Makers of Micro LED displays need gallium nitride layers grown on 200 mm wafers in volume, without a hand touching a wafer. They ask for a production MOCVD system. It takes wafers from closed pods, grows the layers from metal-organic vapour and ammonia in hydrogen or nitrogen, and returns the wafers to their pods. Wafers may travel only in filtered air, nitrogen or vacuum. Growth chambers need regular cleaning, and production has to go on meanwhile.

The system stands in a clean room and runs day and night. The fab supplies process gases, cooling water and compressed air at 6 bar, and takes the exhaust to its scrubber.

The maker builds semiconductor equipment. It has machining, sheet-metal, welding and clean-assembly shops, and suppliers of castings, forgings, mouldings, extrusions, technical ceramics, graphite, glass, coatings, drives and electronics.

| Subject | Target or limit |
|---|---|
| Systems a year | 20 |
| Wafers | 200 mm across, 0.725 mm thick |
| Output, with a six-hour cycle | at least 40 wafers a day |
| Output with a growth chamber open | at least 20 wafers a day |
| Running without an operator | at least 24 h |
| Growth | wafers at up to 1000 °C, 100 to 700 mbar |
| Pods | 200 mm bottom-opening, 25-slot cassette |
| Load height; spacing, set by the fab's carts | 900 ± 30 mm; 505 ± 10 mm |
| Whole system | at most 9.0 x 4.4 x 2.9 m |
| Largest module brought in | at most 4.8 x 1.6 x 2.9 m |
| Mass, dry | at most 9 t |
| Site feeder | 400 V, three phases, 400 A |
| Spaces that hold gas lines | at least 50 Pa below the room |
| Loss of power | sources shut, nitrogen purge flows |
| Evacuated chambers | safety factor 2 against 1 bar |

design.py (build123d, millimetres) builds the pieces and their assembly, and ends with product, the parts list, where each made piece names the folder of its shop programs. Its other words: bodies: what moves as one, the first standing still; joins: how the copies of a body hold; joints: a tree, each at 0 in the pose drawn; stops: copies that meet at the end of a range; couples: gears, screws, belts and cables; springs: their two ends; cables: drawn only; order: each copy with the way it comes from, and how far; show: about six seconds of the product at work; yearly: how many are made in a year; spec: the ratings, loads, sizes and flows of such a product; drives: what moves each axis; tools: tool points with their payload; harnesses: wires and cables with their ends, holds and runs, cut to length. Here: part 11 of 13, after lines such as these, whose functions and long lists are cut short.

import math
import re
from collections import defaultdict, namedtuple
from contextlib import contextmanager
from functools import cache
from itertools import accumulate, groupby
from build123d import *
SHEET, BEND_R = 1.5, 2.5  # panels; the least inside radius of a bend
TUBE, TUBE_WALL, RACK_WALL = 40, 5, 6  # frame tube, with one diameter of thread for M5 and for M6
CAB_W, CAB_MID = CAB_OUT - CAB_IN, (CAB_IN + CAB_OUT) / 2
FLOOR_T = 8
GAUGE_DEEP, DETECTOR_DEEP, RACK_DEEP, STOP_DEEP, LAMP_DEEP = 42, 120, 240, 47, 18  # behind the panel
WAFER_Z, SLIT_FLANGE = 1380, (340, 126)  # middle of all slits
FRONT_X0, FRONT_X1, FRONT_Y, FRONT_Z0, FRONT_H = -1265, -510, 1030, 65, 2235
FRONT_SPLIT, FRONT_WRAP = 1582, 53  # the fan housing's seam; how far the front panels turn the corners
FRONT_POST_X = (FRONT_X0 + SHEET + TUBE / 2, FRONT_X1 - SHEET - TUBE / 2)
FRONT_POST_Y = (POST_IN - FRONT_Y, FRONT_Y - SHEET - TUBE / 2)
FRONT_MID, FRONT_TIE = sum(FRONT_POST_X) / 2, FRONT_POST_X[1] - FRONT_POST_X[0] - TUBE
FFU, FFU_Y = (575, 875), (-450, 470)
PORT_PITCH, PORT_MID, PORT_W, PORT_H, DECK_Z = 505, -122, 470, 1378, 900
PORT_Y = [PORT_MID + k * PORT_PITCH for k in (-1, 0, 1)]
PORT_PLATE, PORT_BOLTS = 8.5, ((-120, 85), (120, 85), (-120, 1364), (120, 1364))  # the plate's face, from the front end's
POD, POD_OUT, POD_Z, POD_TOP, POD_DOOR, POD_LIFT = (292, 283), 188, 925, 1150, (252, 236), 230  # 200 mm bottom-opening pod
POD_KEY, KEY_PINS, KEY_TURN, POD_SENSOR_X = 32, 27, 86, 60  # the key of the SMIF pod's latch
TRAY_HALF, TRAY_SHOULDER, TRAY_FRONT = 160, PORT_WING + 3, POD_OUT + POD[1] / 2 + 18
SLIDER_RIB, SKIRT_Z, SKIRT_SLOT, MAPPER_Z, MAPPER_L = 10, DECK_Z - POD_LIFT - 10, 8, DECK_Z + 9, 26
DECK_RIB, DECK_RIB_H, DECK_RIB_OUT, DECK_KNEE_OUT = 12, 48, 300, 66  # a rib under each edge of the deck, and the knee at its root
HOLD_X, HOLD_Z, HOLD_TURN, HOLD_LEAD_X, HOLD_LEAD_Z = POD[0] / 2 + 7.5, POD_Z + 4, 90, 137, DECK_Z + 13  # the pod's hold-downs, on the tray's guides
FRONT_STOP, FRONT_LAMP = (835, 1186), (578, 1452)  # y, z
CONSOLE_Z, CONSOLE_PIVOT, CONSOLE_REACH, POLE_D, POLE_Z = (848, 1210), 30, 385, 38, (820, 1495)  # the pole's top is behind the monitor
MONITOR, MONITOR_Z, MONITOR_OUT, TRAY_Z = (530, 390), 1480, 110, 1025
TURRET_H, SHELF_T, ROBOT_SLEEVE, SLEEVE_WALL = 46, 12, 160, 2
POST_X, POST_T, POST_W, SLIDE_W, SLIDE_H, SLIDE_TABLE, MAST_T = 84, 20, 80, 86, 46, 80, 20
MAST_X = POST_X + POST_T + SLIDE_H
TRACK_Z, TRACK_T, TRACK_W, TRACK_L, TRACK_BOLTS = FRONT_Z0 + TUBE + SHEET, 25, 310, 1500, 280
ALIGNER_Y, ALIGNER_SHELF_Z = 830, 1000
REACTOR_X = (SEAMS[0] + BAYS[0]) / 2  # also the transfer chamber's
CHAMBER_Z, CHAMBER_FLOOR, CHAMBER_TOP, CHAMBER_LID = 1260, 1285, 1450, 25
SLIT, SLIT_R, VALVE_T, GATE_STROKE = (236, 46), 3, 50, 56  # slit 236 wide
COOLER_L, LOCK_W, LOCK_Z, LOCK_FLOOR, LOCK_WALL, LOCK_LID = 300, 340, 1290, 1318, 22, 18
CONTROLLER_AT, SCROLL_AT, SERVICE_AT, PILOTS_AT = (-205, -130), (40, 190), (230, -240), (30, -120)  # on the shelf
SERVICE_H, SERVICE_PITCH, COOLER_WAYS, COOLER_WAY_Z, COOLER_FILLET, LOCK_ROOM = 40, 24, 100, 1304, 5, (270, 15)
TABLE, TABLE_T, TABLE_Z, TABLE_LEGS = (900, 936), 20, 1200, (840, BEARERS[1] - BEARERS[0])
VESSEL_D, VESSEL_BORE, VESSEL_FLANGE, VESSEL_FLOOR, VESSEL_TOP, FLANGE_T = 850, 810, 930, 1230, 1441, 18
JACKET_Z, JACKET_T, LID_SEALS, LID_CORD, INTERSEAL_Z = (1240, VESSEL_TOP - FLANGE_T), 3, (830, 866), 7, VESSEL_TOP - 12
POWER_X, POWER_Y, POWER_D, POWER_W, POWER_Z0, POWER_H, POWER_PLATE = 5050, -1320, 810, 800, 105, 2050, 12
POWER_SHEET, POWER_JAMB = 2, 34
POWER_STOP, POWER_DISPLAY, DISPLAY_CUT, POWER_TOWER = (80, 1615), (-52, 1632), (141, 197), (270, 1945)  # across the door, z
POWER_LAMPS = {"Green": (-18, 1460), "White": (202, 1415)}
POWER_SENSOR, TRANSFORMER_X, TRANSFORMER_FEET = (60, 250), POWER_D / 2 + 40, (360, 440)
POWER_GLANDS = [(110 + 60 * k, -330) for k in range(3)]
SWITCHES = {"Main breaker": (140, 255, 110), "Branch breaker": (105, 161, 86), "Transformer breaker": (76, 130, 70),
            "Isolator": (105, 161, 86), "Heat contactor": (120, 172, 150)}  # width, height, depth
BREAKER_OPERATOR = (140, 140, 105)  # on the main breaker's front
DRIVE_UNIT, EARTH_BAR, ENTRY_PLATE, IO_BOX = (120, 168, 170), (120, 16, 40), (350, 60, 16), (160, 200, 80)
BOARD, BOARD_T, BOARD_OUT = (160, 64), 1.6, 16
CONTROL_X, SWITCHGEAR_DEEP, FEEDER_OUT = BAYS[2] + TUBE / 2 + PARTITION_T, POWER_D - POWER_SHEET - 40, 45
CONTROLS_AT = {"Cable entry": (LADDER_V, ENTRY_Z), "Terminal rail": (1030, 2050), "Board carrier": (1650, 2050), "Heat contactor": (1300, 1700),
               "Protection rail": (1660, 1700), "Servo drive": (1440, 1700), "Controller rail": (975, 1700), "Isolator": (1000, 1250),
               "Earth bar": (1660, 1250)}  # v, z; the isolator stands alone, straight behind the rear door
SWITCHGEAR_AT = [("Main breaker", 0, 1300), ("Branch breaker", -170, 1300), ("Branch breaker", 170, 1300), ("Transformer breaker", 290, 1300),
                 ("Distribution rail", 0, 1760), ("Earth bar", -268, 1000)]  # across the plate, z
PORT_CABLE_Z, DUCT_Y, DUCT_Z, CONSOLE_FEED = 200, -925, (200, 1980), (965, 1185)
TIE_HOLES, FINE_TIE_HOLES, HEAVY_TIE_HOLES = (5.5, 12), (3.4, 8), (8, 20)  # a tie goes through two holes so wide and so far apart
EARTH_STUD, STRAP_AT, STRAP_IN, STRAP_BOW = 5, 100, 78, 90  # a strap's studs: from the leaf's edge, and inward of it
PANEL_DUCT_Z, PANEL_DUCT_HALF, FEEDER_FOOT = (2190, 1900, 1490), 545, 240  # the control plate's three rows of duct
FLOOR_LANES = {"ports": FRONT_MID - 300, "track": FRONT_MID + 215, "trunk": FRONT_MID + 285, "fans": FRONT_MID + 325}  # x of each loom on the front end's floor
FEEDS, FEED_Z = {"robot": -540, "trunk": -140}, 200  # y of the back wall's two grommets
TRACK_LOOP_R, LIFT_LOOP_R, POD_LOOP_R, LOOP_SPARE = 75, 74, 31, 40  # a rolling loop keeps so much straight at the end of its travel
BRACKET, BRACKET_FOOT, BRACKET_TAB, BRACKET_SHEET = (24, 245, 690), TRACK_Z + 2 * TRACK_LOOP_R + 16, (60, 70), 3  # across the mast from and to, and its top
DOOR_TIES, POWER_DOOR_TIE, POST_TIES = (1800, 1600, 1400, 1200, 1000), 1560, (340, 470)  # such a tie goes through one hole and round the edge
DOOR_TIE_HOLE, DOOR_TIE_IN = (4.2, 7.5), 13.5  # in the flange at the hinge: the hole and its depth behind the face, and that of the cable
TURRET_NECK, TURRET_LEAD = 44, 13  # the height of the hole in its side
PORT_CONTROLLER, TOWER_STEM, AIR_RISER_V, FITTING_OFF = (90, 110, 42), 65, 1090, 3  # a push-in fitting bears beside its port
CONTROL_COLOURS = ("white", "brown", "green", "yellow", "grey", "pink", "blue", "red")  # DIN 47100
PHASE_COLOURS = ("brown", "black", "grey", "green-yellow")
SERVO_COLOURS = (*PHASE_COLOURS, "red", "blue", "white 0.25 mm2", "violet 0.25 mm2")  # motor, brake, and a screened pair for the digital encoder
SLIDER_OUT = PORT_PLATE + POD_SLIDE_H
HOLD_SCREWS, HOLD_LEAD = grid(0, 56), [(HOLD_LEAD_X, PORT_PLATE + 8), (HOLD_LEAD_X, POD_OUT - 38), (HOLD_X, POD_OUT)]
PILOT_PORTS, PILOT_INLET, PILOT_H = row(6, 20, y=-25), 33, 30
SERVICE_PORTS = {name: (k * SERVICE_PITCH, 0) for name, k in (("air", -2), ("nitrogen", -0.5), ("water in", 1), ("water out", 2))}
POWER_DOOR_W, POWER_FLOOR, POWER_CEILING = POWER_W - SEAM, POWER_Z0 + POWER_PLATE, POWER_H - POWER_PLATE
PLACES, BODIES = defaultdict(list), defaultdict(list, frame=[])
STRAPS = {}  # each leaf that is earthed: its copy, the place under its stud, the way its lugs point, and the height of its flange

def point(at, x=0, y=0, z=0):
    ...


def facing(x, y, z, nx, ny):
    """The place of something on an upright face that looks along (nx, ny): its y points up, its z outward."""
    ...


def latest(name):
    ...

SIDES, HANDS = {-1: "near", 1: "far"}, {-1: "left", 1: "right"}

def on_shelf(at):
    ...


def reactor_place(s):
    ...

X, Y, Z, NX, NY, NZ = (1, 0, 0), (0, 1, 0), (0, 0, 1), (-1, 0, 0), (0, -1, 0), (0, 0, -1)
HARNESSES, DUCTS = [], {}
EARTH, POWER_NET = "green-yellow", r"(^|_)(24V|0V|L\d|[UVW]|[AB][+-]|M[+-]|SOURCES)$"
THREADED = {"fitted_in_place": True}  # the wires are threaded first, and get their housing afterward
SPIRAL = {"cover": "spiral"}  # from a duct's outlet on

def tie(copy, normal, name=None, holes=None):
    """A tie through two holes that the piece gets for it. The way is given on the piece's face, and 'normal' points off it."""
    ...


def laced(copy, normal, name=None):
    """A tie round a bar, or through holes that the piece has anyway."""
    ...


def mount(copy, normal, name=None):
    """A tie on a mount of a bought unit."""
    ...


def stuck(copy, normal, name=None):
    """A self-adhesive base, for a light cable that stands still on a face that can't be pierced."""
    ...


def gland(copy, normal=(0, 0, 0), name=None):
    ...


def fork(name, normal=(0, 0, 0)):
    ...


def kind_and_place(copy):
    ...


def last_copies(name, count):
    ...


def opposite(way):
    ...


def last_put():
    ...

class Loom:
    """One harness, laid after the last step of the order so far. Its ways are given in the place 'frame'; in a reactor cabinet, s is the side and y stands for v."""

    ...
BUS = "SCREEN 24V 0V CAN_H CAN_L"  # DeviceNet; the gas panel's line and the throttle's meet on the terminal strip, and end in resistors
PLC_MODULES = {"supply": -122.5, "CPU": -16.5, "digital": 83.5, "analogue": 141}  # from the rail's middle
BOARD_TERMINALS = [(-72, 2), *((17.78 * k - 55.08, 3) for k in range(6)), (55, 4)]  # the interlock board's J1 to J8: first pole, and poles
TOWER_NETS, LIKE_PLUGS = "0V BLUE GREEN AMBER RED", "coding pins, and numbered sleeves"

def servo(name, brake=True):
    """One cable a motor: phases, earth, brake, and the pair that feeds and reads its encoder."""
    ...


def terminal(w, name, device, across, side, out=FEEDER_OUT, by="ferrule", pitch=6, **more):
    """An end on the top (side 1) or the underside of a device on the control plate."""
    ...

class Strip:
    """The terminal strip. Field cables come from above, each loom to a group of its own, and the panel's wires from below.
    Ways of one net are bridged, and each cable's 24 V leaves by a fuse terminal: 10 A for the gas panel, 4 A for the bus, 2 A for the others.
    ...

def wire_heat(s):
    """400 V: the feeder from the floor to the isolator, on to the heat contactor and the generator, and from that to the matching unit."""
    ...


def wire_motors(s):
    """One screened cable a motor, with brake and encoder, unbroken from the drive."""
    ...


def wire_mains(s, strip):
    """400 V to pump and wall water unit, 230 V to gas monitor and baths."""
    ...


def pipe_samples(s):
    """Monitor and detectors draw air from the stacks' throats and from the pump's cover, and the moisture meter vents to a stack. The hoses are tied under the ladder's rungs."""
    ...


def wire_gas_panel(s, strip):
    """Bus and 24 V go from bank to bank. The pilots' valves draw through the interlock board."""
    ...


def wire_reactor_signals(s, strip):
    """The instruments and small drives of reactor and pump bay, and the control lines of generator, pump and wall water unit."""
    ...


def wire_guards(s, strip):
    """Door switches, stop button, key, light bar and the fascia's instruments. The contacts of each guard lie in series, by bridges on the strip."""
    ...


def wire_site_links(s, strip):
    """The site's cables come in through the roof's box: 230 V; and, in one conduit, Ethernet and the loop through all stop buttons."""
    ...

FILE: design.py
def wire_panel(s, strip):
    """The plate's own wires, with ferrules and in the ducts: mains on the outer side, 24 V and signals along the middle row."""
    side, (_, middle, low) = SIDES[s], PANEL_DUCT_Z

    def from_strip(w):
        """Ends under the strip for the ways that have got wires."""
        used = [end.split(".") for wire in w.wires for end in wire[1:3]]
        return [strip.end(w, group, group, -1, ways) for group in strip.groups if (ways := [int(way) for name, way in used if name == group])]

    with Loom(f"{side} panel mains", s) as w:
        upper = [terminal(w, "motor breakers", "Protection rail", -108, 1, pitch=14), terminal(w, "breakers", "Protection rail", 50, 1, pitch=18)]
        lower = [terminal(w, name, "Protection rail", across, -1, pitch=pitch) for name, across, pitch in (("wall", -108, 14), ("pump", -18, 14), ("circuits", 59, 9))]
        lower += [terminal(w, "supply", "Controller rail", PLC_MODULES["supply"], -1), terminal(w, "drive", "Servo drive", 25, -1, 30, "pluggable 5.08 3"),
                  terminal(w, "isolator", "Isolator", 0, 1, 25, pitch=SWITCHES["Isolator"][0] / 3), terminal(w, "earth", "Earth bar", -10, 1, 22, pitch=20)]
        w.phases("MAIN_L", "isolator", "motor breakers", 16, 28)  # a short-circuit-proof tap, from the isolator's second terminals
        for k, colour in enumerate(PHASE_COLOURS[:3], 1):
            w.wire(f"AUX_L{k}", strip.way(f"AUX_L{k}"), f"breakers.{k}", 10, colour, 16)
            for name, amps in (("pump", 13), ("wall", 15)):
                w.wire(f"{name.upper()}_L{k}", f"{name}.{k}", strip.way(f"{name.upper()}_L{k}"), 6, colour, amps)
        circuits = {"SUPPLY": 2.4, "DRIVE": 6, "MONITOR": 0.3, "BATHS1": 5.2, "BATHS2": 5.2, "BATHS3": 2.6}  # a two-pole C10 each; the seventh is spare
        for n, (name, amps) in enumerate(circuits.items()):
            for k in (1, 2):
                w.wire(f"{name}_L{k}", f"circuits.{2 * n + k}", f"{name.lower()}.{k}" if n < 2 else strip.way(f"{name}_L{k}"), 1.5, PHASE_COLOURS[k - 1], amps)
        for k, (end, mm2) in enumerate(((strip.way("PE", "site 230 V"), 16), ("supply.3", 2.5), ("drive.3", 2.5)), 1):
            w.wire("PE", f"earth.{k}", end, mm2, EARTH)
        x, outer = CONTROL_X + 24, CAB_MID + PANEL_DUCT_HALF
        upper, lower = (sorted(names, key=lambda name: -w.at(name)[1]) for names in (upper + from_strip(w), lower))
        w.lay(lower[0], ("z", low), (x, w.at(lower[0])[1] + 30, low), ("y", w.at(lower[0])[1] + 55), fork("low"), ("y", outer), ("z", middle), ("y", w.at(upper[0])[1] + 55),
              fork("middle"))
        w.comb(lower[1:], (x, low), "low")
        w.comb(upper, (x, middle), "middle")
    with Loom(f"{side} panel signals", s) as w:
        board, pins = latest("Interlock board"), defaultdict(int)
        names = [terminal(w, name, "Controller rail", PLC_MODULES[module] + across, 1, out, pitch=pitch)
                 for name, module, across, out, pitch in (("supply", "supply", 0, 45, 8), ("ports", "CPU", 25, 45, 4), ("inputs", "digital", 0, 25, 3.8),
                                                          ("outputs", "digital", 6, 65, 3.8), ("analogue", "analogue", 0, 45, 3.8))]
        names += [terminal(w, "heat coil", "Heat contactor", 0, 1, 45), terminal(w, "pump coil", "Protection rail", -18, 1, 75),
                  terminal(w, "drive", "Servo drive", 0, 1, 45, "pluggable 3.81 4")]
        for k, (x, count) in enumerate(BOARD_TERMINALS, 1):
            v, z = CONTROLS_AT["Board carrier"]
            names.append(f"J{k}")
            w.ends[f"J{k}"] = {"board": board, "ref": f"J{k}"}
            w.starts[f"J{k}"] = [CONTROL_X + BOARD_OUT + BOARD_T + 5, v + s * (x + (count - 1) * 2.54), z - BOARD[1] / 2 - 3], NZ

        def next_pin(end):
            pins[end] += 1
            return f"{end}.{pins[end]}"

        def link(nets, a, b, mm2=0.5, amps=0.05):
            for net in nets.split():
                ends = (strip.way(net.split(">")[-1]) if end == "strip" else end if "." in end else next_pin(end) for end in (a, b))
                w.wire(net, *ends, mm2, "white-blue" if net.split(">")[-1] in ("0V", "GND") else "blue", amps)

        link("24V 0V", "supply", "strip", 4, 13)  # to the feed terminals of the fuses
        w.wire("24V>+24V", strip.way("24V", "control bay"), "J1.1", 0.75, "blue", 1)
        w.wire("0V>GND", strip.way("0V", "control bay"), "J1.2", 0.75, "white-blue", 1)
        for net, pin in (("24V", 1), ("0V", 2)):
            w.wire(net, strip.way(net, "reactor"), f"drive.{pin}", 0.75, "blue" if pin == 1 else "white-blue", 1.5)  # logic and brakes
        feeds = iter([f"{group}.{way}" for group, ways in strip.groups.items() for way in ways if strip.nets[way] == "FUSED"])
        for k, guard in enumerate(("STOP", "DOORS", "GAS", "EXTRACTION", "WATER", "OVERHEAT"), 2):
            w.wire("FUSED", f"J{k}.2", next(feeds), 0.75, "blue", 0.05)
            link(guard, f"J{k}.3", "strip", 0.75)
            link(f"{guard}_STATE", f"J{k}.1", "inputs")
        link("OVERHEAT_GOOD", "J8.1", "heat coil.1", 0.75, 0.25)
        link("EXTRACTION_GOOD>SOURCES", "J8.2", "strip", 0.75, 0.25)
        link("DOORS_GOOD", "J8.3", "drive.3", 0.75, 0.1)
        link("GND", "J8.4", "heat coil.2", 0.75, 0.25)
        w.wire("0V", strip.way("0V", "guards"), "pump coil.2", 0.5, "white-blue", 0.2)
        link("PUMP_ON", "outputs", "pump coil.1", amps=0.2)
        link("CAN_H CAN_L HEAD_TX+ HEAD_TX- HEAD_RX+ HEAD_RX-", "ports", "strip")  # as twisted pairs
        link("SHUTTER_A+ SHUTTER_A- SHUTTER_B+ SHUTTER_B-", "ports", "strip", amps=0.5)
        link("SHUTTER_UP SHUTTER_DOWN DISC_INDEX GENERATOR_OK PUMP_OK WALL_OK PURGE_OK MONITOR_OK SERVICE_KEY", "inputs", "strip")
        link("INTERSPACE_OPEN GENERATOR_ON PUMP_RUN WALL_RUN BAR_24V BLUE GREEN AMBER RED BUZZER", "outputs", "strip", amps=0.2)
        link("PRESSURE DISC_HEAT INTERSPACE WATER_HEAT POWER_SET POWER_IS GAS_LEVEL1 GAS_LEVEL2 MOISTURE SIGNAL_0", "analogue", "strip")
        first, *names = sorted(names + from_strip(w), key=lambda name: -w.at(name)[1])
        w.comb(names, (CONTROL_X + 62, middle), first)
    with Loom(f"{side} drive bus", s) as w:
        w.lay(terminal(w, "CPU", "Controller rail", PLC_MODULES["CPU"], -1, 60, "RJ45"), ("z", low + 32), terminal(w, "drive", "Servo drive", -25, -1, 60, "RJ45"))
        w.cable("ethernet", "CPU", "drive")


def earth_strap(name, frame, high, inward=STRAP_IN):
    """From a leaf's bottom flange to the frame's floor, which lies so high above the leaf's sill. The bow takes up the swing, or lets a panel be set aside."""
    leaf, sill, toward, flange = STRAPS[name]
    with Loom(f"{name} earth", frame=sill, after=leaf) as w:
        w.stud("leaf", leaf, (0, 0, flange), (toward, 0, 0), Z, pierce=False)
        w.stud("frame", frame, (0, inward, high), (toward, 0, 0), Z)
        w.lay("frame", (toward * 45, inward, high + 3.5), (toward * 45, inward - 10, STRAP_BOW + high), (toward * 45, 2, STRAP_BOW + high), (toward * 45, 0, flange + 3.5), 0,
              "leaf", radius=25)
        w.wire("PE", "frame.1", "leaf.1", 4, EARTH + " flex")


def earth_vessel(s):
    with Loom(f"{SIDES[s]} vessel earth", frame=reactor_place(s) * Rot(0, 0, 155)) as w:
        wall = VESSEL_D / 2 + JACKET_T
        w.stud("vessel", latest("Water jacket"), (wall, 0, JACKET_Z[0] + 40), NZ, X, pierce=False)  # a welded stud
        w.stud("table", latest("Reactor table"), (wall + 25, 70, TABLE_Z), NY, Z, 6)
        w.lay("vessel", ("z", JACKET_Z[0] + 5), (wall + 25, 0, TABLE_Z + 25), (wall + 25, 30, TABLE_Z + 2), "table")
        w.wire("PE", "table.1", "vessel.1", 10, EARTH + " silicone")


def wire_cabinet(s, after):
    """The looms are laid while walls, fascias and roof are still off."""
    strip, first = Strip(s), len(HARNESSES)
    wire_heat(s)
    wire_motors(s)
    for wire in (wire_mains, wire_gas_panel, wire_reactor_signals, wire_guards):
        wire(s, strip)
    pipe_samples(s)
    early = HARNESSES[first:]
    wire_site_links(s, strip)
    first = len(HARNESSES)
    wire_panel(s, strip)
    for harness in early + HARNESSES[first:]:
        if not harness["name"].endswith(("light bar", "pump sample")):
            harness["after"] = after
    earth_vessel(s)
    for name in [name for name in STRAPS if name.startswith(SIDES[s])]:
        earth_strap(name, latest("Cabinet floor"), FLOOR_T)


# ---------------------------------------------------------------- wiring: transfer module and robots
POST_SIDE = FRONT_MID + POST_W / 2, PORT_MID - POST_X - POST_T / 2
COUPLER_AT = POST_SIDE[0] + 7, POST_SIDE[1], 420


def reach_motor_wires(w, robot, stator, turret, far):
    """Fine wires from the reaching motor are tied to the turret's neck, and go on down its axis, where they take the twist. Gives the start of that way."""
    w.plug("reach motor", stator, fitted_in_place=True)
    x, y, z = point(kind_and_place(turret)[1])
    for k, (net, colour) in enumerate(zip(servo(robot + "_REACH", False).split(), SERVO_COLOURS), 1):
        if net != "-":
            w.wire(net, f"{far}.{k}", f"reach motor.{k}", 0.5 if k < 5 else 0.14, colour.split()[0] + " flex", 1.5 if k < 4 else 0.05 * (k > 4))
    px, py, _ = w.at("reach motor")
    out, neck = [round((b - a) / math.dist((x, y), (px, py))) for a, b in ((x, px), (y, py))], TURRET_NECK / 2
    w.lay("reach motor", ("z", z + 33), (x + neck * out[0], y + neck * out[1], z + 33), ("z", z + TURRET_H / 2), laced(turret, (*out, 0), "turret"))
    return "turret", ("z", z + TURRET_LEAD), (x, y, z + TURRET_LEAD)


def wire_transfer_module():
    controller, shelf, chamber, lock = (latest(name) for name in ("Robot controller", "Stand shelf", "Transfer chamber", "Load lock"))
    x, y, deck = point(on_shelf(CONTROLLER_AT))
    with Loom("Handling supply") as w:  # the site's cables come up from the floor
        w.end("site", None, "open", (x - 40, y - 300, 5), Z)
        w.lay("site", ("z", 200), (x - 40, y - 209, deck + 30), w.plug("supply", controller, "site supply", exit=NZ))
        w.cable("feed", "site", "supply", "AUX_L1 AUX_L2 AUX_L3 PE", 10)
    with Loom("Handling link") as w:
        w.end("site", None, "open", (x + 45, y - 270, 5), Z)
        w.lay("site", ("z", deck + 90), fork("parting"), ("z", deck + 200), w.plug("bus", controller, "site bus"))
        w.lay("parting", ("z", deck + 200), w.plug("stop", controller, "site stop"))
        w.cable("ethernet", "site", "bus")
        w.cable("analogue", "site", "stop", "STOP_IN STOP_OUT")
    with Loom("Stand earth") as w:
        w.stud("case", controller, (x + 50, y + 160, deck + 40), NZ, Y, pierce=False)
        w.stud("stand", shelf, (x - 20, y + 200, deck), X, Z)
        w.lay("case", ("z", deck + 12), (x + 40, y + 200, deck + 2), "stand")
        w.wire("PE", "case.1", "stand.1", 10, EARTH)
    with Loom("Scroll pump") as w:
        w.lay(w.plug("controller", controller, "pump"), ("x", 540), (570, y + 115, deck), ("x", 620), tie(shelf, Z), ("x", 660), (726, -20, deck + 135),
              w.plug("pump", latest("Scroll pump")))
        w.cable("mains", "controller", "pump", "SCROLL_L1 SCROLL_L2 PE", 2.6)
    with Loom("Handling pilots") as w:
        w.lay(w.plug("controller", controller, "pilots"), ("x", 500), (545, y + 90, deck), ("x", 595), tie(shelf, Z), ("x", 669),
              w.plug("pilots", latest("Pilot terminal"), "side 1", exit=Y))
        w.cable("control", "controller", "pilots", "24V 0V CAN_H CAN_L VALVES_24V 0V", 0.25)
    valves, gauges, vents = ([f"{kind}-{k + 1}" for k in range(len(PLACES[kind]))] for kind in ("Slit valve", "Vacuum gauge", "Vent valve"))
    for name, k, gates in (("Chamber", 0, valves[:2]), ("Lock", 1, valves[2:])):
        with Loom(f"{name} sensors") as w:
            w.plug("controller", controller, name.lower(), keyed="one plug has pins, the other sockets")
            for n, gate in enumerate(gates):
                w.cable("sensor", "controller", w.plug(f"gate {n + 1}", gate), f"24V GATE{2 * k + n + 1}_OPEN 0V GATE{2 * k + n + 1}_SHUT", pins=range(4 * n + 1, 4 * n + 5))
            w.cable("analogue", "controller", w.plug("gauge", gauges[k]), f"24V {name.upper()}_PRESSURE 0V SIGNAL_0", pins=range(9, 13))
            w.cable("sensor", "controller", w.plug("vent", vents[k]), f"- - 0V {name.upper()}_VENT_24V", 0.2, pins=(13, 14))
            if name == "Chamber":
                w.lay("controller", ("z", 1170), (370, -200, CHAMBER_Z), ("x", 440), stuck(chamber, NZ, "near"), ("x", 470), (REACTOR_X, -300, WAFER_Z - 165), "gate 1")
                w.lay("near", ("x", 600), stuck(chamber, NZ, "side"), ("x", 630), (630, -150, CHAMBER_Z - 45), "gauge")
                w.lay("side", ("x", 760), stuck(chamber, NZ), ("x", 825), ("y", -120), stuck(chamber, NZ), ("y", 10), stuck(chamber, NZ, "back"), ("y", 55), (825, 80, CHAMBER_Z - 60),
                      ("z", 1130), (*w.at("vent")[:2], 1130), "vent")
                w.lay("back", ("y", 250), ("x", 700), stuck(chamber, NZ), ("x", 600), (REACTOR_X, 300, WAFER_Z - 165), "gate 2")
            else:
                w.lay("controller", ("z", 1130), fork("inner"), ("z", WAFER_Z - 165), "gate 1")
                w.lay("inner", ("z", 1170), (200, 135, 1230), ("x", -10), (-70, 135, LOCK_Z), ("x", -150),
                      stuck(lock, NZ, "under"), ("x", -230), (-230, 90, LOCK_Z - 45), "gauge")
                w.lay("under", ("x", -330), stuck(lock, NZ), ("x", -350), (-350, 0, WAFER_Z - 165), "gate 2")
                w.lay("inner", ("z", 1170), (150, -71, 1170), ("x", 32), stuck(gates[0], NY), ("x", -10), (*w.at("vent")[:2], 1165), "vent")


def pipe_handling_air():
    """Hoses in push-in fittings: from the service block to the pilots, and from these up the controller's side to the gates and roughing valves."""
    pilots, controller, gates, roughing = latest("Pilot terminal"), latest("Robot controller"), last_copies("Slit valve", 4), last_copies("Roughing valve", 2)
    (x, y, deck), (px, py, _) = point(on_shelf(CONTROLLER_AT)), point(on_shelf(PILOTS_AT))
    with Loom("Handling air") as w:
        w.end("service", latest("Service block"), "fitting", point(on_shelf(SERVICE_AT) * Pos(0, FITTING_OFF), *SERVICE_PORTS["air"], SERVICE_H), Z)
        w.end("pilots", pilots, "fitting", (px, py + PILOT_INLET, deck + PILOT_H), Z)
        w.lay("service", ("z", 350), (px, py + PILOT_INLET, 350), "pilots", radius=70)
        w.cable("air 6", "service", "pilots")
    with Loom("Pilot hoses") as w:
        valves = {"outer gate": gates[3], "lock": roughing[1], "inner gate": gates[2], "chamber": roughing[0], "far gate": gates[1], "near gate": gates[0]}
        for k, ((name, valve), (u, v)) in enumerate(zip(valves.items(), PILOT_PORTS), 1):
            w.end(name, valve, "fitting", point(kind_and_place(valve)[1], *((0, -305, VALVE_T / 2) if valve in gates else (0, 0, -175))), NZ)
            w.cable("air 6", w.end(f"pilot {k}", pilots, "fitting", (px + u, py + v, deck + PILOT_H), Z), name)
            w.lay(f"pilot {k}", ("z", 300), (px, py + v, 390), ("z", 420), fork("fan") if k == 1 else "fan")
        side, lane, top, under = x + 87, y + 60, deck + 800, w.at("inner gate")[2]
        w.lay("fan", ("z", 450), (side, lane, 560), ("z", 620), mount(controller, X), ("z", 920), mount(controller, X, "side"), **SPIRAL)
        w.lay("side", ("z", 980), (*w.at("near gate")[:2], 990), "near gate")
        w.lay("side", ("z", top + 45), (side - 30, lane, top + 45), (x + 40, lane, top), ("x", x + 20), mount(controller, Z, "top"), ("x", x - 90), (140, -45, under - 25),
              (80, -45, under),
              ("x", 32), stuck(gates[2], NZ, "gate"), ("x", -30), (*w.at("lock")[:2], under - 10), "lock")
        w.lay("top", ("x", x - 90), (100, 0, top), "inner gate")
        lx, ly, lz = w.at("lock")
        w.lay("gate", ("x", -10), (lx + 50, ly - 20, lz), ("x", lx), stuck(roughing[1], NZ), ("x", lx - 50), (lx - 140, ly - 50, under), (*w.at("outer gate")[:2], under - 70),
              "outer gate")
        cx, cy, cz = w.at("chamber")
        w.lay("top", ("x", x - 15), (x, y + 130, top + 10), (cx, cy, top + 10), "chamber")
        w.lay("top", ("x", x - 15), (x + 10, y + 130, top + 20), (cx + 20, cy - 50, cz), ("y", cy), stuck(roughing[0], NZ), ("y", cy + 60), (*w.at("far gate")[:2], under - 70),
              "far gate")


def wire_vacuum_robot(threaded):
    """The reaching motor's wires are threaded on the bench, after the step 'threaded'."""
    controller, (_, y, deck) = latest("Robot controller"), point(on_shelf(CONTROLLER_AT))
    turn, reach = (f"Torque motor stator-{k}" for k in (1, 2))
    with Loom("Vacuum robot lift") as w:
        w.lay(w.plug("motor", latest("Vacuum lift actuator")), ("z", deck + 435), ("y", y - 45), w.plug("controller", controller, "vacuum lift", keyed=LIKE_PLUGS))
        w.cable("robot servo", "controller", "motor", servo("VACUUM_LIFT"), 2.6)
    with Loom("Vacuum robot turn") as w:
        w.lay(w.plug("motor", turn), ("z", deck + 470), ("y", y - 90), 15, w.plug("controller", controller, "vacuum turn", keyed=LIKE_PLUGS), radius=60)
        w.cable("robot servo", "controller", "motor", servo("VACUUM_TURN", False), 1.5)
    with Loom("Vacuum robot reach", after=threaded) as w:
        w.lay(*reach_motor_wires(w, "VACUUM", reach, "Turret-1", "controller"), ("z", deck + 450), 20, w.plug("controller", controller, "vacuum reach", after=last_put()),
              radius=12, cover="braid")


def wire_reach_motor():
    """On the bench, before the sleeve goes on; it ends in a plug on the lift's post."""
    with Loom("Front robot reach") as w:
        w.end("coupler", None, "Micro-Fit 2x4", COUPLER_AT, Z, Y, body="front robot lift", mates="Front robot.reach")
        start = reach_motor_wires(w, "FRONT", latest("Torque motor stator"), latest("Turret"), "coupler")
        w.lay(*start, ("z", 560), (POST_SIDE[0] + 4, POST_SIDE[1] + 25, POST_TIES[1] + 50), (*POST_SIDE, POST_TIES[1] + 25), ("z", POST_TIES[1]), 12,
              laced(latest("Front lift post"), X), "coupler", radius=12, cover="braid")


def wire_front_robot():
    """Four motor cables roll side by side along the track; two go on in a hanging loop to the lift."""
    controller, floor, bracket, post = (latest(name) for name in ("Robot controller", "Perforated floor", "Cable bracket", "Front lift post"))
    lane, back, docked = FLOOR_LANES["track"], PORT_MID - MAST_X - MAST_T - BRACKET_SHEET, "@front end"
    with Loom("Front robot") as w:
        w.plug("track", latest("Track motor coil"))
        w.plug("lift", latest("Front lift actuator"), exit=NZ)
        w.plug("turn", f"Torque motor stator-{len(PLACES['Torque motor stator']) - 1}")
        w.end("reach", None, "Micro-Fit 2x4", COUPLER_AT, NZ, Y, body="front robot lift", mates="Front robot reach.coupler")
        names = ("track", "lift", "turn", "reach")
        for name, amps in zip(names, (3, 2.6, 1.5, 1.5)):
            w.plug(f"{name} drive", controller, f"front {name}", exit=NZ, after=docked, keyed=LIKE_PLUGS, fitted_in_place=True)
            w.cable("robot servo", f"{name} drive", name, servo(f"FRONT_{name.upper()}", name == "lift"), amps)
        fan_in(w, [f"{name} drive" for name in names], controller, FEEDS["robot"], "Cable grommet-1")
        fixed = back - BRACKET_TAB[1] / 2
        w.lay("grommet", ("x", FRONT_X1 - 50), (lane, FEEDS["robot"], TRACK_Z + 20), (lane, FEEDS["robot"] + 90, TRACK_Z), ("y", -420), tie(floor, Z), ("y", -340),
              tie(floor, Z, "fixed"))
        turn = fixed + (PORT_PITCH + 5) / 2 + LOOP_SPARE + TRACK_LOOP_R
        w.lay("fixed", ("y", turn), ("z", BRACKET_FOOT), ("y", fixed), LOOP_SPARE, tie(bracket, NZ, "moving"), radius=TRACK_LOOP_R, cover="bonded")
        rise, hang, down = (FRONT_MID + x for x in (105, 185, 65))
        w.lay("moving", ("y", back - 125), (rise + 60, back - 125, BRACKET_FOOT + 120), (rise, back, BRACKET_FOOT + 170), ("z", 500), tie(bracket, NY, "rise"), ("z", 760),
              (hang, back + BRACKET_SHEET, 760),
              ("z", 620), tie(bracket, Y, "mast"))
        low = POST_TIES[0] - LOOP_SPARE - LIFT_LOOP_R
        w.lay("mast", ("z", low), (*POST_SIDE, low), ("z", POST_TIES[0]), 0, laced(post, X, "post"), radius=LIFT_LOOP_R, cover="braid")
        w.lay("post", "reach")
        front = POST_SIDE[0] - 2, POST_SIDE[1] + POST_T / 2
        w.lay("post", ("z", 360), (POST_SIDE[0] + 8, front[1] + 8, 400), (*front, POST_TIES[1] - 25), ("z", POST_TIES[1]), laced(post, Y), ("z", 510), (*w.at("turn")[:2], 600), "turn")
        (x, _, z), carriage = w.at("track"), latest("Track carriage")
        under = point(kind_and_place(carriage)[1])[2]
        w.lay("rise", ("z", 570), ("x", rise - 90), ("z", 470), (down, back, 360), ("z", BRACKET_FOOT + 25), tie(bracket, NY, "back"), ("z", BRACKET_FOOT - 10),
              (down, back - 50, under + 50),
              ("z", under), ("y", back + 10), tie(carriage, NZ), ("y", back + 25), (x, back + 85, z), "track")
        w.lay("back", ("z", 235), (*w.at("lift")[:2], 235), "lift")
    for name in ("fixed", "moving"):
        HARNESSES[-1]["holds"][name]["row"] = X  # the band lies flat


def fan_in(w, plugs, controller, feed, grommet):
    """From a row of angled plugs down the controller's side, and across to a grommet in the front end's back wall."""
    face, (_, y, z) = REACTOR_X + CONTROLLER_AT[0] - 87, [round(sum(c) / len(plugs)) for c in zip(*map(w.at, plugs))]
    for name in plugs:
        w.lay(name, ("z", z - 50), (face, y, z - 170), ("z", z - 220), mount(controller, NX, "controller") if name == plugs[0] else "controller")
    w.lay("controller", ("z", 290), ("x", 100), (FRONT_X1 + 150, feed, FEED_Z), ("x", FRONT_X1 + 8), gland(grommet, name="grommet"), cover="braid")


# ---------------------------------------------------------------- wiring: front end, load ports and console
def wire_pod_tray(k, at, body, after):
    """The leads of hold-downs and mapping sensor end in couplings on the slider's back. From there one loom hangs in a loop to the port's controller."""
    slider, plate, rib, behind, flat = latest("Port slider"), latest("Port plate"), SLIDER_OUT - SLIDER_RIB, HOLD_LEAD[0][1], SLIDER_OUT - 5
    units = {hand: (f"Hold down case-{2 * k - 1 + n}", [f"{hand.upper()}_{net}" for net in ("M+", "M-", "SHUT", "OPEN")] + ["24V"], CONTROL_COLOURS,
                    (s * 85, 957 + 12 * s, flat), (s, 0, 0),
                    [("y", HOLD_LEAD_Z), *((s * x, HOLD_LEAD_Z, out) for x, out in HOLD_LEAD[-2::-1]), (s * 120, 957 + 12 * s, behind), (s * 108, 957 + 12 * s, flat)])
             for n, (s, hand) in enumerate(HANDS.items())}
    units["mapper"] = latest("Mapping sensor"), ["24V", "0V", "MAPPING"], ("brown", "blue", "black"), (30, 922, flat), NX, [("z", flat), ("y", 922)]
    for name, (copy, nets, colours, place, out, way) in units.items():
        with Loom(f"Port {k} {name} lead", frame=at, after=after) as w:
            w.lay(w.plug("unit", copy), *way, w.coupling("plug", len(nets), place, out, Y, f"Port {k} tray.{name}", body, **THREADED))
            for pin, (net, colour) in enumerate(zip(nets, colours), 1):
                w.wire(net, f"plug.{pin}", f"unit.{pin}", 0.14, colour + " flex", 0.05)
    with Loom(f"Port {k} tray", frame=at, after=after) as w:
        w.plug("controller", latest("Pod lift actuator"), "tray", after=last_put())
        pins, fine, level = iter(range(1, 15)), {"holes": FINE_TIE_HOLES}, 945
        for name, (_, nets, colours, place, out, _) in units.items():
            w.coupling(name, len(nets), place, opposite(out), Y, f"Port {k} {name} lead.plug", body, keyed="sleeves marked L and R")
            for pin, (net, colour) in enumerate(zip(nets, colours), 1):
                w.wire(net, f"controller.{next(pins)}", f"{name}.{pin}", 0.14, colour + " flex", 0.05)
        w.lay("left", (-60, level, SLIDER_OUT), ("x", -40), tie(slider, NZ, **fine), ("x", 70), fork("middle", NZ), ("x", 95), tie(slider, NZ, **fine), ("x", 108),
              (122, level, 13), (HOLD_LEAD_X + 5, level - 10, 13),
              ("y", 900), (HOLD_LEAD_X, 885, rib), ("y", 865), tie(slider, NZ, **fine), ("y", 665), tie(slider, NZ, "moving", **fine))
        w.lay("mapper", ("x", 54), (54, level, SLIDER_OUT), "middle")
        w.lay("right", ("x", 52), (52, level, SLIDER_OUT), "middle")
        x, fixed = HOLD_LEAD_X - 2 * POD_LOOP_R, 470
        low = fixed - LOOP_SPARE - POD_LIFT / 2 - POD_LOOP_R
        w.lay("moving", ("y", 600), (HOLD_LEAD_X, 520, behind), ("y", low), (x, low, behind), (x, fixed - 40, PORT_PLATE), ("y", fixed), 0, tie(plate, Z, "fixed", **fine),
              radius=POD_LOOP_R, cover="braid")
        w.lay("fixed", ("y", 490), (x, *w.at("controller")[1:]), "controller")
    HARNESSES[-1]["holds"]["fixed"]["after"] = last_put()


def wire_port_deck(k, at):
    """Pod sensor, latch and keypad: under the deck, clear of slider and skirt, and down the plate."""
    deck, plate, knee, side = latest("Port deck"), latest("Port plate"), DECK_Z - DECK_RIB_H, -TRAY_HALF - 10
    keys = "ROW1 ROW2 KEYS1 KEYS2 LAMPS1 LAMPS2"
    with Loom(f"Port {k} keypad lead", frame=at) as w:
        front = w.at(w.plug("keypad", latest("Port keypad")))[2]
        place = -40, 868, front
        w.lay("keypad", ("y", 868), w.coupling("plug", 6, place, X, Z, f"Port {k} deck.keypad", **THREADED))
        w.cable("fine 8", "plug", "keypad", keys)
    with Loom(f"Port {k} deck", frame=at) as w:
        w.plug("controller", latest("Pod lift actuator"), "deck", **THREADED)
        w.cable("fine", "controller", w.plug("sensor", latest("Pod sensor")), "24V - 0V POD_THERE", 0.02, pins=(1, 2, 3))
        w.cable("fine 8", "controller", w.plug("latch", latest("Pod latch motor")), "LATCH_M+ LATCH_M- 24V LATCH_OPEN LATCH_SHUT", 0.2, pins=range(4, 9))
        w.cable("fine 8", "controller", w.coupling("keypad", 6, place, NX, Z, f"Port {k} keypad lead.plug"), keys, pins=range(9, 15))
        back = DECK_KNEE_OUT - 10
        w.lay("latch", ("z", 100), (0, knee, back), ("x", -60), stuck(deck, NY, "knee"), ("x", -120), stuck(deck, NY), ("x", side), (side, 800, PORT_PLATE), ("y", 760),
              tie(plate, Z, "plate"),
              ("y", 560), tie(plate, Z), ("y", w.at("controller")[1]), ("x", -110), (-80, *w.at("controller")[1:]), "controller")
        w.lay("sensor", ("y", 790), ("z", 120), (POD_SENSOR_X, knee - 15, back), (20, knee, back), "knee")
        w.lay("keypad", ("x", -62), (-90, DECK_Z - 12, front), ("x", -110), stuck(deck, NY), ("x", side), (side, knee, 310), ("z", 260), stuck(deck, NY), ("z", 110),
              stuck(deck, NY), ("z", 70), (side, 800, PORT_PLATE), "plate")

def wire_front_end(posts):
    """From the box down its post and along the floor: to the robot controller, the ports, the side door's switch and the fans."""
    box, floor, controller = (latest(name) for name in ("Front end box", "Perforated floor", "Robot controller"))
    (near, far), (near_y, far_y), face = (posts[FRONT_POST_X[1], y] for y in FRONT_POST_Y), FRONT_POST_Y, FRONT_POST_X[1] - TUBE / 2

    def along_floor(*places):
        return [move for y in places for move in (("y", y), tie(floor, Z))]

    with Loom("Front end trunk") as w:
        lane, docked = FLOOR_LANES["trunk"], {"exit": NZ, "after": "@front end", "fitted_in_place": True}
        feeds = [w.plug(f"{name} feed", controller, name if name == "aligner" else f"front {name}", **docked) for name in ("supply", "aligner", "bus", "stop")]
        plugs = [w.plug(name, box, name, keyed=LIKE_PLUGS) for name in ("supply", "bus", "stop", "door", "port 1", "port 2", "port 3")]
        w.cable("mains", "supply feed", "supply", "FRONT_L1 FRONT_L2 PE", 2.5)
        w.cable("ethernet", "bus feed", "bus")
        w.cable("analogue", "stop feed", "stop", "STOP_IN STOP_OUT FRONT_GUARD_IN FRONT_GUARD")
        w.cable("robot servo", "aligner feed", w.plug("aligner", latest("Aligner motor")), servo("ALIGNER", False), 0.9)
        w.cable("analogue", "door", w.plug("door switch", latest("Door sensor")), "24V FRONT_GUARD_IN 0V FRONT_GUARD_1")
        for name in plugs:
            w.lay(name, ("z", 660), (face, far_y - 2, 540), ("z", 490), tie(far, NX, "post") if name == plugs[0] else "post")
        w.lay("post", ("z", 540), (face - 60, 850, 660), (face - 60, far_y + 14 - IO_BOX[0], 760), ("z", 800), mount(box, NY), ("z", 880),
              (face - 110, ALIGNER_Y, w.at("aligner")[2]), "aligner")
        w.lay("post", ("z", 280), tie(far, NX), ("z", 220), (lane, far_y - 30, TRACK_Z), ("y", 860), tie(floor, Z, "floor"), *along_floor(580, 300), ("y", 60), tie(floor, Z, "feed"))
        fan_in(w, feeds, controller, FEEDS["trunk"], "Cable grommet-2")
        w.lay("grommet", ("x", lane), (lane, FEEDS["trunk"] + 110, TRACK_Z), "feed")
        w.lay("feed", *along_floor(-260, -580, -780, -900), ("y", near_y + 40), (face, near_y - 2, 220), *(move for z in (280, 490, 700, 900, 1080) for move in (("z", z),
                                                                                                                                                                 tie(near, NX))),
              ("z", 1110), (face - 12, near_y + 110, 1130), ("z", w.at("door switch")[2]), "door switch")
        lane, start = FLOOR_LANES["ports"], "floor"
        way = ("y", 780), ("x", FRONT_MID + 100), tie(floor, Z), ("x", FRONT_MID - 100), tie(floor, Z), ("x", lane)
        for k, y in reversed(list(enumerate(PORT_Y, 1))):
            w.cable("bus", f"port {k}", w.plug(f"controller {k}", f"Pod lift actuator-{k}", "bus"), BUS, 2.2)
            w.lay(start, *way, ("y", 40 * round((y + 170) / 40) + 20), tie(floor, Z, f"to port {k}"), ("y", y + 110), (lane + 15, y, PORT_CABLE_Z),
                  ("x", w.at(f"controller {k}")[0]), f"controller {k}")
            start, way = f"to port {k}", along_floor(40 * round((y - 80) / 40) + 20)
    with Loom("Fans") as w:  # through the duct behind the back wall, past the filter deck
        lane, fans, top = FLOOR_LANES["fans"], [f"Fan filter unit-{k}" for k in (1, 2)], FRONT_SPLIT + TUBE / 2 + SHEET + 285
        w.plug("box", box, "fans", keyed=LIKE_PLUGS)
        w.cable("mains", "box", w.plug("fan 1", fans[0], exit=NY), "FANS_L1 FANS_L2 PE", 1.1)
        w.lay("box", ("z", 640), (FRONT_POST_X[1], far_y - TUBE / 2, 540), ("z", 460), tie(far, NY), ("z", 250), tie(far, NY), ("z", 200), (lane, far_y - 60, TRACK_Z),
              *along_floor(860, 580, 300, 20, -260, -580, -780), ("y", DUCT_Y + 60), (lane, DUCT_Y, DUCT_Z[0]), ("x", FRONT_X1 + 30), ("z", DUCT_Z[1]), ("x", w.at("fan 1")[0]),
              (w.at("fan 1")[0], DUCT_Y + 50, top), ("y", FFU_Y[0] - 380), mount(fans[0], Z), ("y", FFU_Y[0] - 350), (w.at("fan 1")[0], FFU_Y[0] - 300, w.at("fan 1")[2]), "fan 1")
    with Loom("Fan link") as w:
        w.lay(w.plug("fan 1", fans[0], "onward", exit=Y), 10, w.plug("fan 2", fans[1], exit=NY))
        w.cable("mains", "fan 1", "fan 2", "FANS_L1 FANS_L2 PE", 0.55)
    with Loom("Front end earth") as w:
        w.stud("box", box, (face - 20, far_y - 50, CONSOLE_Z[0] + IO_BOX[1] / 2), X, Z, pierce=False)
        w.stud("frame", far, (FRONT_POST_X[1], far_y - TUBE / 2, 1060), NZ, NY)
        w.lay("box", ("x", FRONT_POST_X[1]), ("z", 990), (FRONT_POST_X[1], far_y - TUBE / 2 - 2, 1020), "frame")
        w.wire("PE", "box.1", "frame.1", 6, EARTH)
    with Loom("Edge sensor") as w:
        w.lay(w.plug("box", box, "edge"), ("y", 790), ("z", 1010), (face - 70, ALIGNER_Y, ALIGNER_SHELF_Z + 58), w.plug("sensor", latest("Edge sensor")))
        w.cable("fine", "box", "sensor", "24V EDGE 0V SIGNAL_0", 0.1)


def wire_console(posts):
    """Stop button, lamp, tower and console, while the far side wall is still off. One cable carries the monitor's picture, USB and power."""
    box, bar, post, arm, pole = latest("Front end box"), "Front end tie-3", posts[FRONT_POST_X[0], FRONT_POST_Y[1]], latest("Console arm"), latest("Console pole")
    y, face, level = FRONT_POST_Y[1], FRONT_POST_X[0] + TUBE / 2, ALIGNER_SHELF_Z - TUBE / 2
    with Loom("Front end fascia") as w:
        w.plug("box", box, "fascia")
        w.cable("sensor", "box", w.plug("stop", latest("Stop button")), "FRONT_GUARD_1 FRONT_GUARD STOP_IN STOP_OUT", pins=range(1, 5))
        w.cable("fine", "box", w.plug("lamp", latest("Amber pilot lamp")), "LAMP_24V 0V", 0.02, pins=(5, 6))
        w.cable("fine 8", "box", w.plug("tower", latest("Small tower pole"), exit=NZ), TOWER_NETS, 0.1, pins=range(7, 12))
        w.cable("console", w.plug("console", box, "console"), w.plug("monitor", latest("Monitor"), "signal", fitted_in_place=True), amps=0.7)
        for name in ("box", "console"):
            w.lay(name, ("x", -720), (-800, y - TUBE / 2, level), ("x", -840), tie(bar, NY, "bar") if name == "box" else "bar")
        w.lay("bar", ("x", -1080), tie(bar, NY), ("x", -1130), (face + 20, y - 45, level), (face + 20, y - 45, level + 50), (face, y - 2, 1075), ("z", 1100), tie(post, X, "post"))
        w.lay("post", ("z", 1140), (face + 45, FRONT_STOP[0] + 60, FRONT_STOP[1]), ("y", FRONT_STOP[0]), "stop")
        w.lay("post", ("z", 1410), tie(post, X, "upper"), ("z", 1440), (w.at("tower")[0], y, 1470), "tower")
        rail = PORT_BOLTS[2][1] + TUBE / 2
        w.lay("upper", ("z", 1440), (face + 5, y - 60, 1440), (FRONT_POST_X[0], y - 130, rail), ("y", 820), stuck("Port rail-2", Z), ("y", 680), stuck("Port rail-2", Z), ("y", 640),
              (face, FRONT_LAMP[0], rail + 30), ("z", FRONT_LAMP[1]), "lamp")
        pole_x, under = FRONT_X0 - CONSOLE_PIVOT - CONSOLE_REACH, CONSOLE_Z[1] - 16
        w.lay("post", ("z", 1130), (face + 30, CONSOLE_FEED[0], CONSOLE_FEED[1]), ("x", FRONT_X0 - 3), gland(latest("Console grommet"), name="grommet"))
        w.lay("grommet", ("x", FRONT_X0 - 40), (FRONT_X0 - 60, y - 30, under - 90), (FRONT_X0 - 120, y, under - 90), (FRONT_X0 - 140, y, under), ("x", FRONT_X0 - 180), 0, laced(arm, NZ))
        w.lay(w.runs[-1][1], ("x", pole_x + 110), laced(arm, NZ), ("x", pole_x + 70), (pole_x + 10, y + 35, under - 10), (pole_x, y + POLE_D / 2, under + 30),
              ("z", under + 50), laced(pole, Y, "pole"))
        w.lay("pole", ("z", under + 70), (*w.at("monitor")[:2], under + 90), "monitor")
    with Loom("Keyboard") as w:
        w.cable("USB", w.plug("keyboard", latest("Keyboard")), w.plug("USB", latest("Monitor"), "keyboard"), amps=0.1)
        w.lay("keyboard", ("x", pole_x - 150), (pole_x - 70, y + 34, TRAY_Z - 20), (pole_x, y + 34, TRAY_Z + 30), (pole_x, y + POLE_D / 2, TRAY_Z + 70), ("z", TRAY_Z + 100),
              laced(pole, Y),
              ("z", under - 60), laced(pole, Y), ("z", under - 30), (pole_x - 15, y + 40, under + 30), (*w.at("USB")[:2], under + 80), "USB")


# ---------------------------------------------------------------- wiring: power cabinet
SWITCHGEAR_FACE = facing(POWER_X + SWITCHGEAR_DEEP, POWER_Y, 0, -1, 0)


def wire_power_cabinet():
    """Ways are given across the plate, up, and out from it. The site's cables come up through the base, and leave by it or by the roof's glands."""
    plate, base, roof, side, door, transformer = (latest(name) for name in ("Switchgear plate", "Power base", "Power roof", "Power side near", "Power door", "Transformer"))
    main, near, far, breaker, rail, bar = ((f"{name}-{len(PLACES[name]) - (name == 'Branch breaker' and u < 0)}", u, z) for name, u, z in SWITCHGEAR_AT)

    def poles(w, name, device, up, out=FEEDER_OUT, across=0, half=None, pitch=None, **more):
        """The terminals on the top (up = 1) or the underside of a device."""
        copy, u, z = device
        width, high, _ = SWITCHES.get(kind_and_place(copy)[0], (0, 0, 0))
        return w.end(name, copy, "ferrule", (u + across, z + up * (half or high / 2), out), (0, up, 0), X, pitch=pitch or round(width / 3, 1), **more)

    def to_floor(w, start, u):
        w.end("site", None, "open", (u, POWER_Z0 - 40, 30), Y)
        w.lay(start, (u, 1040, 0), ("y", 960), tie(plate, Z), ("y", 840), tie(plate, Z), ("y", 700), (u, 500, 30), "site")

    def loom(name):
        return Loom(name, frame=SWITCHGEAR_FACE)

    with loom("Site supply") as w:  # two conductors a phase, in twin terminals
        pitch = SWITCHES["Main breaker"][0] / 3
        poles(w, "main", main, -1, pins={3 * n + k + 1: ((k - 1) * pitch, main[2] - SWITCHES["Main breaker"][1] / 2, 28 + 30 * n) for n in (0, 1) for k in range(3)})
        to_floor(w, "main", 0)
        for pin in range(6):
            w.wire(f"SITE_L{pin % 3 + 1}", f"site.{pin + 1}", f"main.{pin + 1}", 185, PHASE_COLOURS[pin % 3], 180)
    for name, device, mm2, amps, out, level in (("Near", near, 95, 153, 25, 1560), ("Far", far, 95, 153, 55, 1560), ("Transformer", breaker, 35, 58, 90, 1540)):
        with loom(f"{name} branch") as w:  # each has its own way in the main breaker's three-way terminals
            w.lay(poles(w, "main", main, 1, out), ("y", level), poles(w, "branch", device, 1))
            w.phases("BUS_L", "main", "branch", mm2, amps)
        if device != breaker:
            with loom(f"{name} feeder out") as w:
                to_floor(w, poles(w, "branch", device, -1), device[1])
                for nets in ("L1", "- L2", "- - L3"):
                    w.cable("single core", "branch", "site", nets, amps)
    core, lugs, yoke = SWITCHGEAR_DEEP - TRANSFORMER_X, POWER_FLOOR + 490, POWER_FLOOR + 560
    for name, end, way, u, mm2, amps in (("primary", (breaker, -1), -1, breaker[1], 35, 58), ("secondary", (rail, -1, FEEDER_OUT, -97, 42.5, 18), 1, -290, 50, 100)):
        with loom(f"Transformer {name}") as w:  # along the top clamp of the core, on mounts
            start, edge, out = poles(w, "gear", *end), core + 70 * way, core + 118 * way
            if name == "primary":
                moves = (u, 1120, 0), ("y", 1060), tie(plate, Z), ("y", 930), tie(plate, Z), ("y", 860), (u, 860, edge)
            else:
                moves = ("y", 1660), (-150, 1660, 0), ("x", u), ("y", 1540), tie(plate, Z), ("y", 1220), tie(plate, Z), ("y", 1120), (u, 900, edge)
            w.lay(start, *moves, ("y", yoke + 110), fork("yoke"), dressed=True)
            start, moves = "yoke", [("y", yoke)]
            for k, limb in list(enumerate((-205, 0, 205), 1))[::way]:
                lug, level = w.end(f"lug {k}", transformer, "ring M8", (limb + 2, lugs, out), Y, X), yoke + 30
                if limb * way >= 0:
                    w.lay(start, *moves, ("x", limb - 135 * way), mount(transformer, Y, f"coil {k}"), dressed=True)
                    start, moves, level = f"coil {k}", [], yoke
                w.lay(start, ("y", yoke + 60) if moves else ("x", limb - 80 * way), (limb + 2, level, out), lug, dressed=True)
                w.wire(f"{name.upper()}_L{k}", f"gear.{k}", f"{lug}.1", mm2, PHASE_COLOURS[k - 1], amps)
    with loom("Power earth") as w:  # the site's earth, the feeders' earths and the cabinet's own
        poles(w, "bar", bar, -1, 22, half=EARTH_BAR[1] / 2, pitch=24)
        w.end("site", None, "open", (-215, POWER_Z0 - 40, 30), Y)
        w.stud("frame", base, (-290, POWER_FLOOR, 100), NZ, Y, 8)
        w.lay("bar", (bar[1], 900, 0), ("y", 840), tie(plate, Z), ("y", 500), fork("parting", Z), ("y", 420), (-215, 300, 30), "site")
        w.lay("parting", ("y", 420), (-290, 300, 20), ("y", POWER_FLOOR + 6), "frame")
        for k, (end, mm2) in enumerate((("frame.1", 50), ("site.1", 150), ("site.2", 50), ("site.3", 50)), 1):
            w.wire("PE", f"bar.{k}", end, mm2, EARTH)
    with loom("Rail earth") as w:  # it also earths the secondary's star point
        poles(w, "bar", bar, 1, 22, half=EARTH_BAR[1] / 2, pitch=40)
        poles(w, "rail", rail, -1, 20, -43, 42.5, 18)
        w.stud("star", transformer, (-250, yoke, core), NX, Y, 8, pierce=False)
        w.lay("bar", ("y", 1080), fork("parting"), (-245, 1150, 0), ("y", 1220), tie(plate, Z), ("y", 1540), tie(plate, Z), ("y", 1630), (-43, 1630, 20), "rail")
        w.lay("parting", ("y", 1115), (-325, 1115, 70), ("y", 960), (-325, 900, 0), ("y", 850), tie(plate, Z), ("y", 810), (-330, 780, core), ("y", yoke + 4), "star", dressed=True)
        w.wire("PE", "bar.1", "rail.1", 16, EARTH)
        w.wire("PE", "bar.2", "star.1", 35, EARTH)
    for k, (x, y) in enumerate(POWER_GLANDS):
        with loom(f"230 V feed {k + 1}") as w:
            level, copy = 1900 + 26 * (2 - k), f"Power gland-{k + 1}"
            w.end("site", None, "open", (-y, POWER_H + 40, SWITCHGEAR_DEEP - x), NY)
            w.lay(poles(w, "breaker", rail, 1, across=54 * k - 97, half=42.5, pitch=13), ("y", level), ("x", 80), (160, level, 0), ("x", 200), tie(plate, Z), ("x", 260),
                  (-y, level, 120),
                  ("z", SWITCHGEAR_DEEP - x), ("y", POWER_H + 12), 0, gland(copy), "site")
            w.cable("feed", "breaker", "site", "AUX_L1 AUX_L2 AUX_L3 PE", 10 if k == 2 else 16)
    (_, high, deep), fuses, supply = SWITCHES["Main breaker"], 56, 99
    with loom("Control feed") as w:  # two phases from ahead of the main breaker, in short-circuit-proof wire, and the fused feed of its operator
        poles(w, "main", main, -1, 92, 23.3)
        poles(w, "fuses", rail, -1, 25, fuses, 42.5, 18)
        poles(w, "fused", rail, 1, 25, fuses, 42.5, 18)
        w.end("operator", main[0], "ferrule", (40, main[2] + BREAKER_OPERATOR[1] / 2, deep + 30), Y, X, pitch=8)
        w.lay("main", ("y", 1130), (94, 1130, 60), (94, 1180, 0), ("y", 1240), tie(plate, Z), ("y", 1500), tie(plate, Z, "middle"), ("y", 1660), tie(plate, Z, "upper"),
              (fuses, 1690, 25), "fuses")
        w.lay("upper", ("y", 1680), (150, 1690, 10), ("y", 1850), (fuses, 1850, 25), "fused")
        w.lay("middle", ("y", 1470), (40, 1470, deep + 30), "operator")
        for k in (1, 2):
            w.wire(f"SITE_L{k + 1}", f"main.{k}", f"fuses.{k}", 2.5, "orange", 0.5)
            w.wire(f"CONTROL_L{k}", f"fused.{k}", f"operator.{k}", 1.5, "orange", 0.3)
    with loom("Power controls") as w:  # stop button and door switch lie in series with the main breaker's release
        poles(w, "rail", rail, -1, 90, supply, 62.5, 3)
        w.end("breaker", main[0], "ferrule", (-20, main[2] + BREAKER_OPERATOR[1] / 2, deep + 70), Y, X, pitch=6)
        w.end("site", None, "open", (225, POWER_Z0 - 40, 30), Y)
        loads = (("door", w.plug("stop", latest("Stop button")), "24V TRIP_1 STOP_IN STOP_OUT", 0.2), ("sensor", w.plug("switch", latest("Door sensor")), "24V TRIP_1 0V TRIP", 0.2),
                 ("flexing", w.plug("display", latest("Power display"), "supply", exit=X, keyed=LIKE_PLUGS), "24V 0V CLOSE CLOSED", 0.7),
                 ("link", "breaker", "TRIP 0V CLOSE CLOSED", 0.2),
                 ("link", "site", "STOP_IN STOP_OUT", 0.05))
        for k, (kind, name, nets, amps) in enumerate(loads):
            w.cable(kind, "rail", name, nets, amps, range(4 * k + 1, 4 * k + 5))
        wall, leaf, flange = POWER_W / 2 - POWER_SHEET, SWITCHGEAR_DEEP, POWER_DOOR_W / 2 - SHEET
        w.lay("rail", ("y", 1620), ("x", 170), fork("parting"), ("x", 210), (260, 1620, 0), ("x", 305), tie(plate, Z, "plate"), ("x", wall - 50), (wall, 1620, 80), ("z", 160),
              stuck(side, NX), ("z", 300),
              ("y", 1800), stuck(side, NX), ("y", 1970), ("z", 520), stuck(side, NX), ("z", 570), (wall - 45, 1970, leaf - 110), (POWER_W / 2 - POWER_JAMB, 1970, leaf - 42),
              ("y", 1880), tie(side, NX, "jamb"))
        w.lay("rail", ("y", 1600), (-20, 1560, deep + 70), "breaker")
        w.lay("parting", ("x", 236), (236, 1530, 0), ("y", 1440), tie(plate, Z), ("y", 1140), tie(plate, Z), ("y", 840), tie(plate, Z), ("y", 700), (225, 500, 30), "site")
        sx, sy, sz = w.at("switch")
        w.lay("parting", ("x", 210), (210, 1800, 160), (sx + 150, POWER_CEILING, 200), ("x", sx + 60), stuck(roof, NY), ("x", sx), ("z", 440), stuck(roof, NY), ("z", 540),
              (sx, sy, sz - 50), "switch")
        w.lay("jamb", ("y", 1820), (wall - 42, 1740, leaf - DOOR_TIE_IN), (flange, POWER_DOOR_TIE + 60, leaf - DOOR_TIE_IN), ("y", POWER_DOOR_TIE), 10, laced(door, NX, "hinge"))
        w.lay("hinge", ("y", 1530), (flange - 50, 1480, leaf - SHEET), ("x", 260), stuck(door, NZ, "door"), ("x", 190), (150, *w.at("display")[1:]), "display")
        w.lay("door", ("x", 160), (POWER_STOP[0], 1540, leaf - 90), ("y", POWER_STOP[1]), "stop")
    inner = SWITCHGEAR_DEEP - SHEET
    with loom("Power lamps") as w:
        w.lay(w.plug("display", latest("Power display"), "lamps", exit=NY), ("y", 1520), (POWER_DISPLAY[0], 1450, inner), ("y", 1410), stuck(door, NZ, "door"))
        w.lay("door", ("y", 1340), ("x", 130), stuck(door, NZ, "across"))
        for k, ((colour, (u, z)), start) in enumerate(zip(POWER_LAMPS.items(), ("door", "across"))):
            w.cable("fine", "display", w.plug(colour, latest(f"{colour} pilot lamp")), f"{colour.upper()}_24V 0V", 0.02, (2 * k + 1, 2 * k + 2))
            w.lay(start, ("x", u - 30) if k else ("y", 1375), (u, z - 70, inner - LAMP_DEEP - 35), ("y", z), colour)
    with loom("Power tower") as w:
        w.plug("tower", latest("Tower foot"), exit=NY)
        w.lay(w.plug("display", latest("Power display"), "tower", exit=X, keyed=LIKE_PLUGS), ("x", 50), (130, w.at("display")[1] + 10, inner), ("x", 200), stuck(door, NZ),
              ("x", POWER_TOWER[0]),
              ("y", 1780), stuck(door, NZ), ("y", 1830), (POWER_TOWER[0], 1880, w.at("tower")[2]), "tower")
        w.cable("signal", "display", "tower", TOWER_NETS, 0.1)
    earth_strap("power door", base, 0)
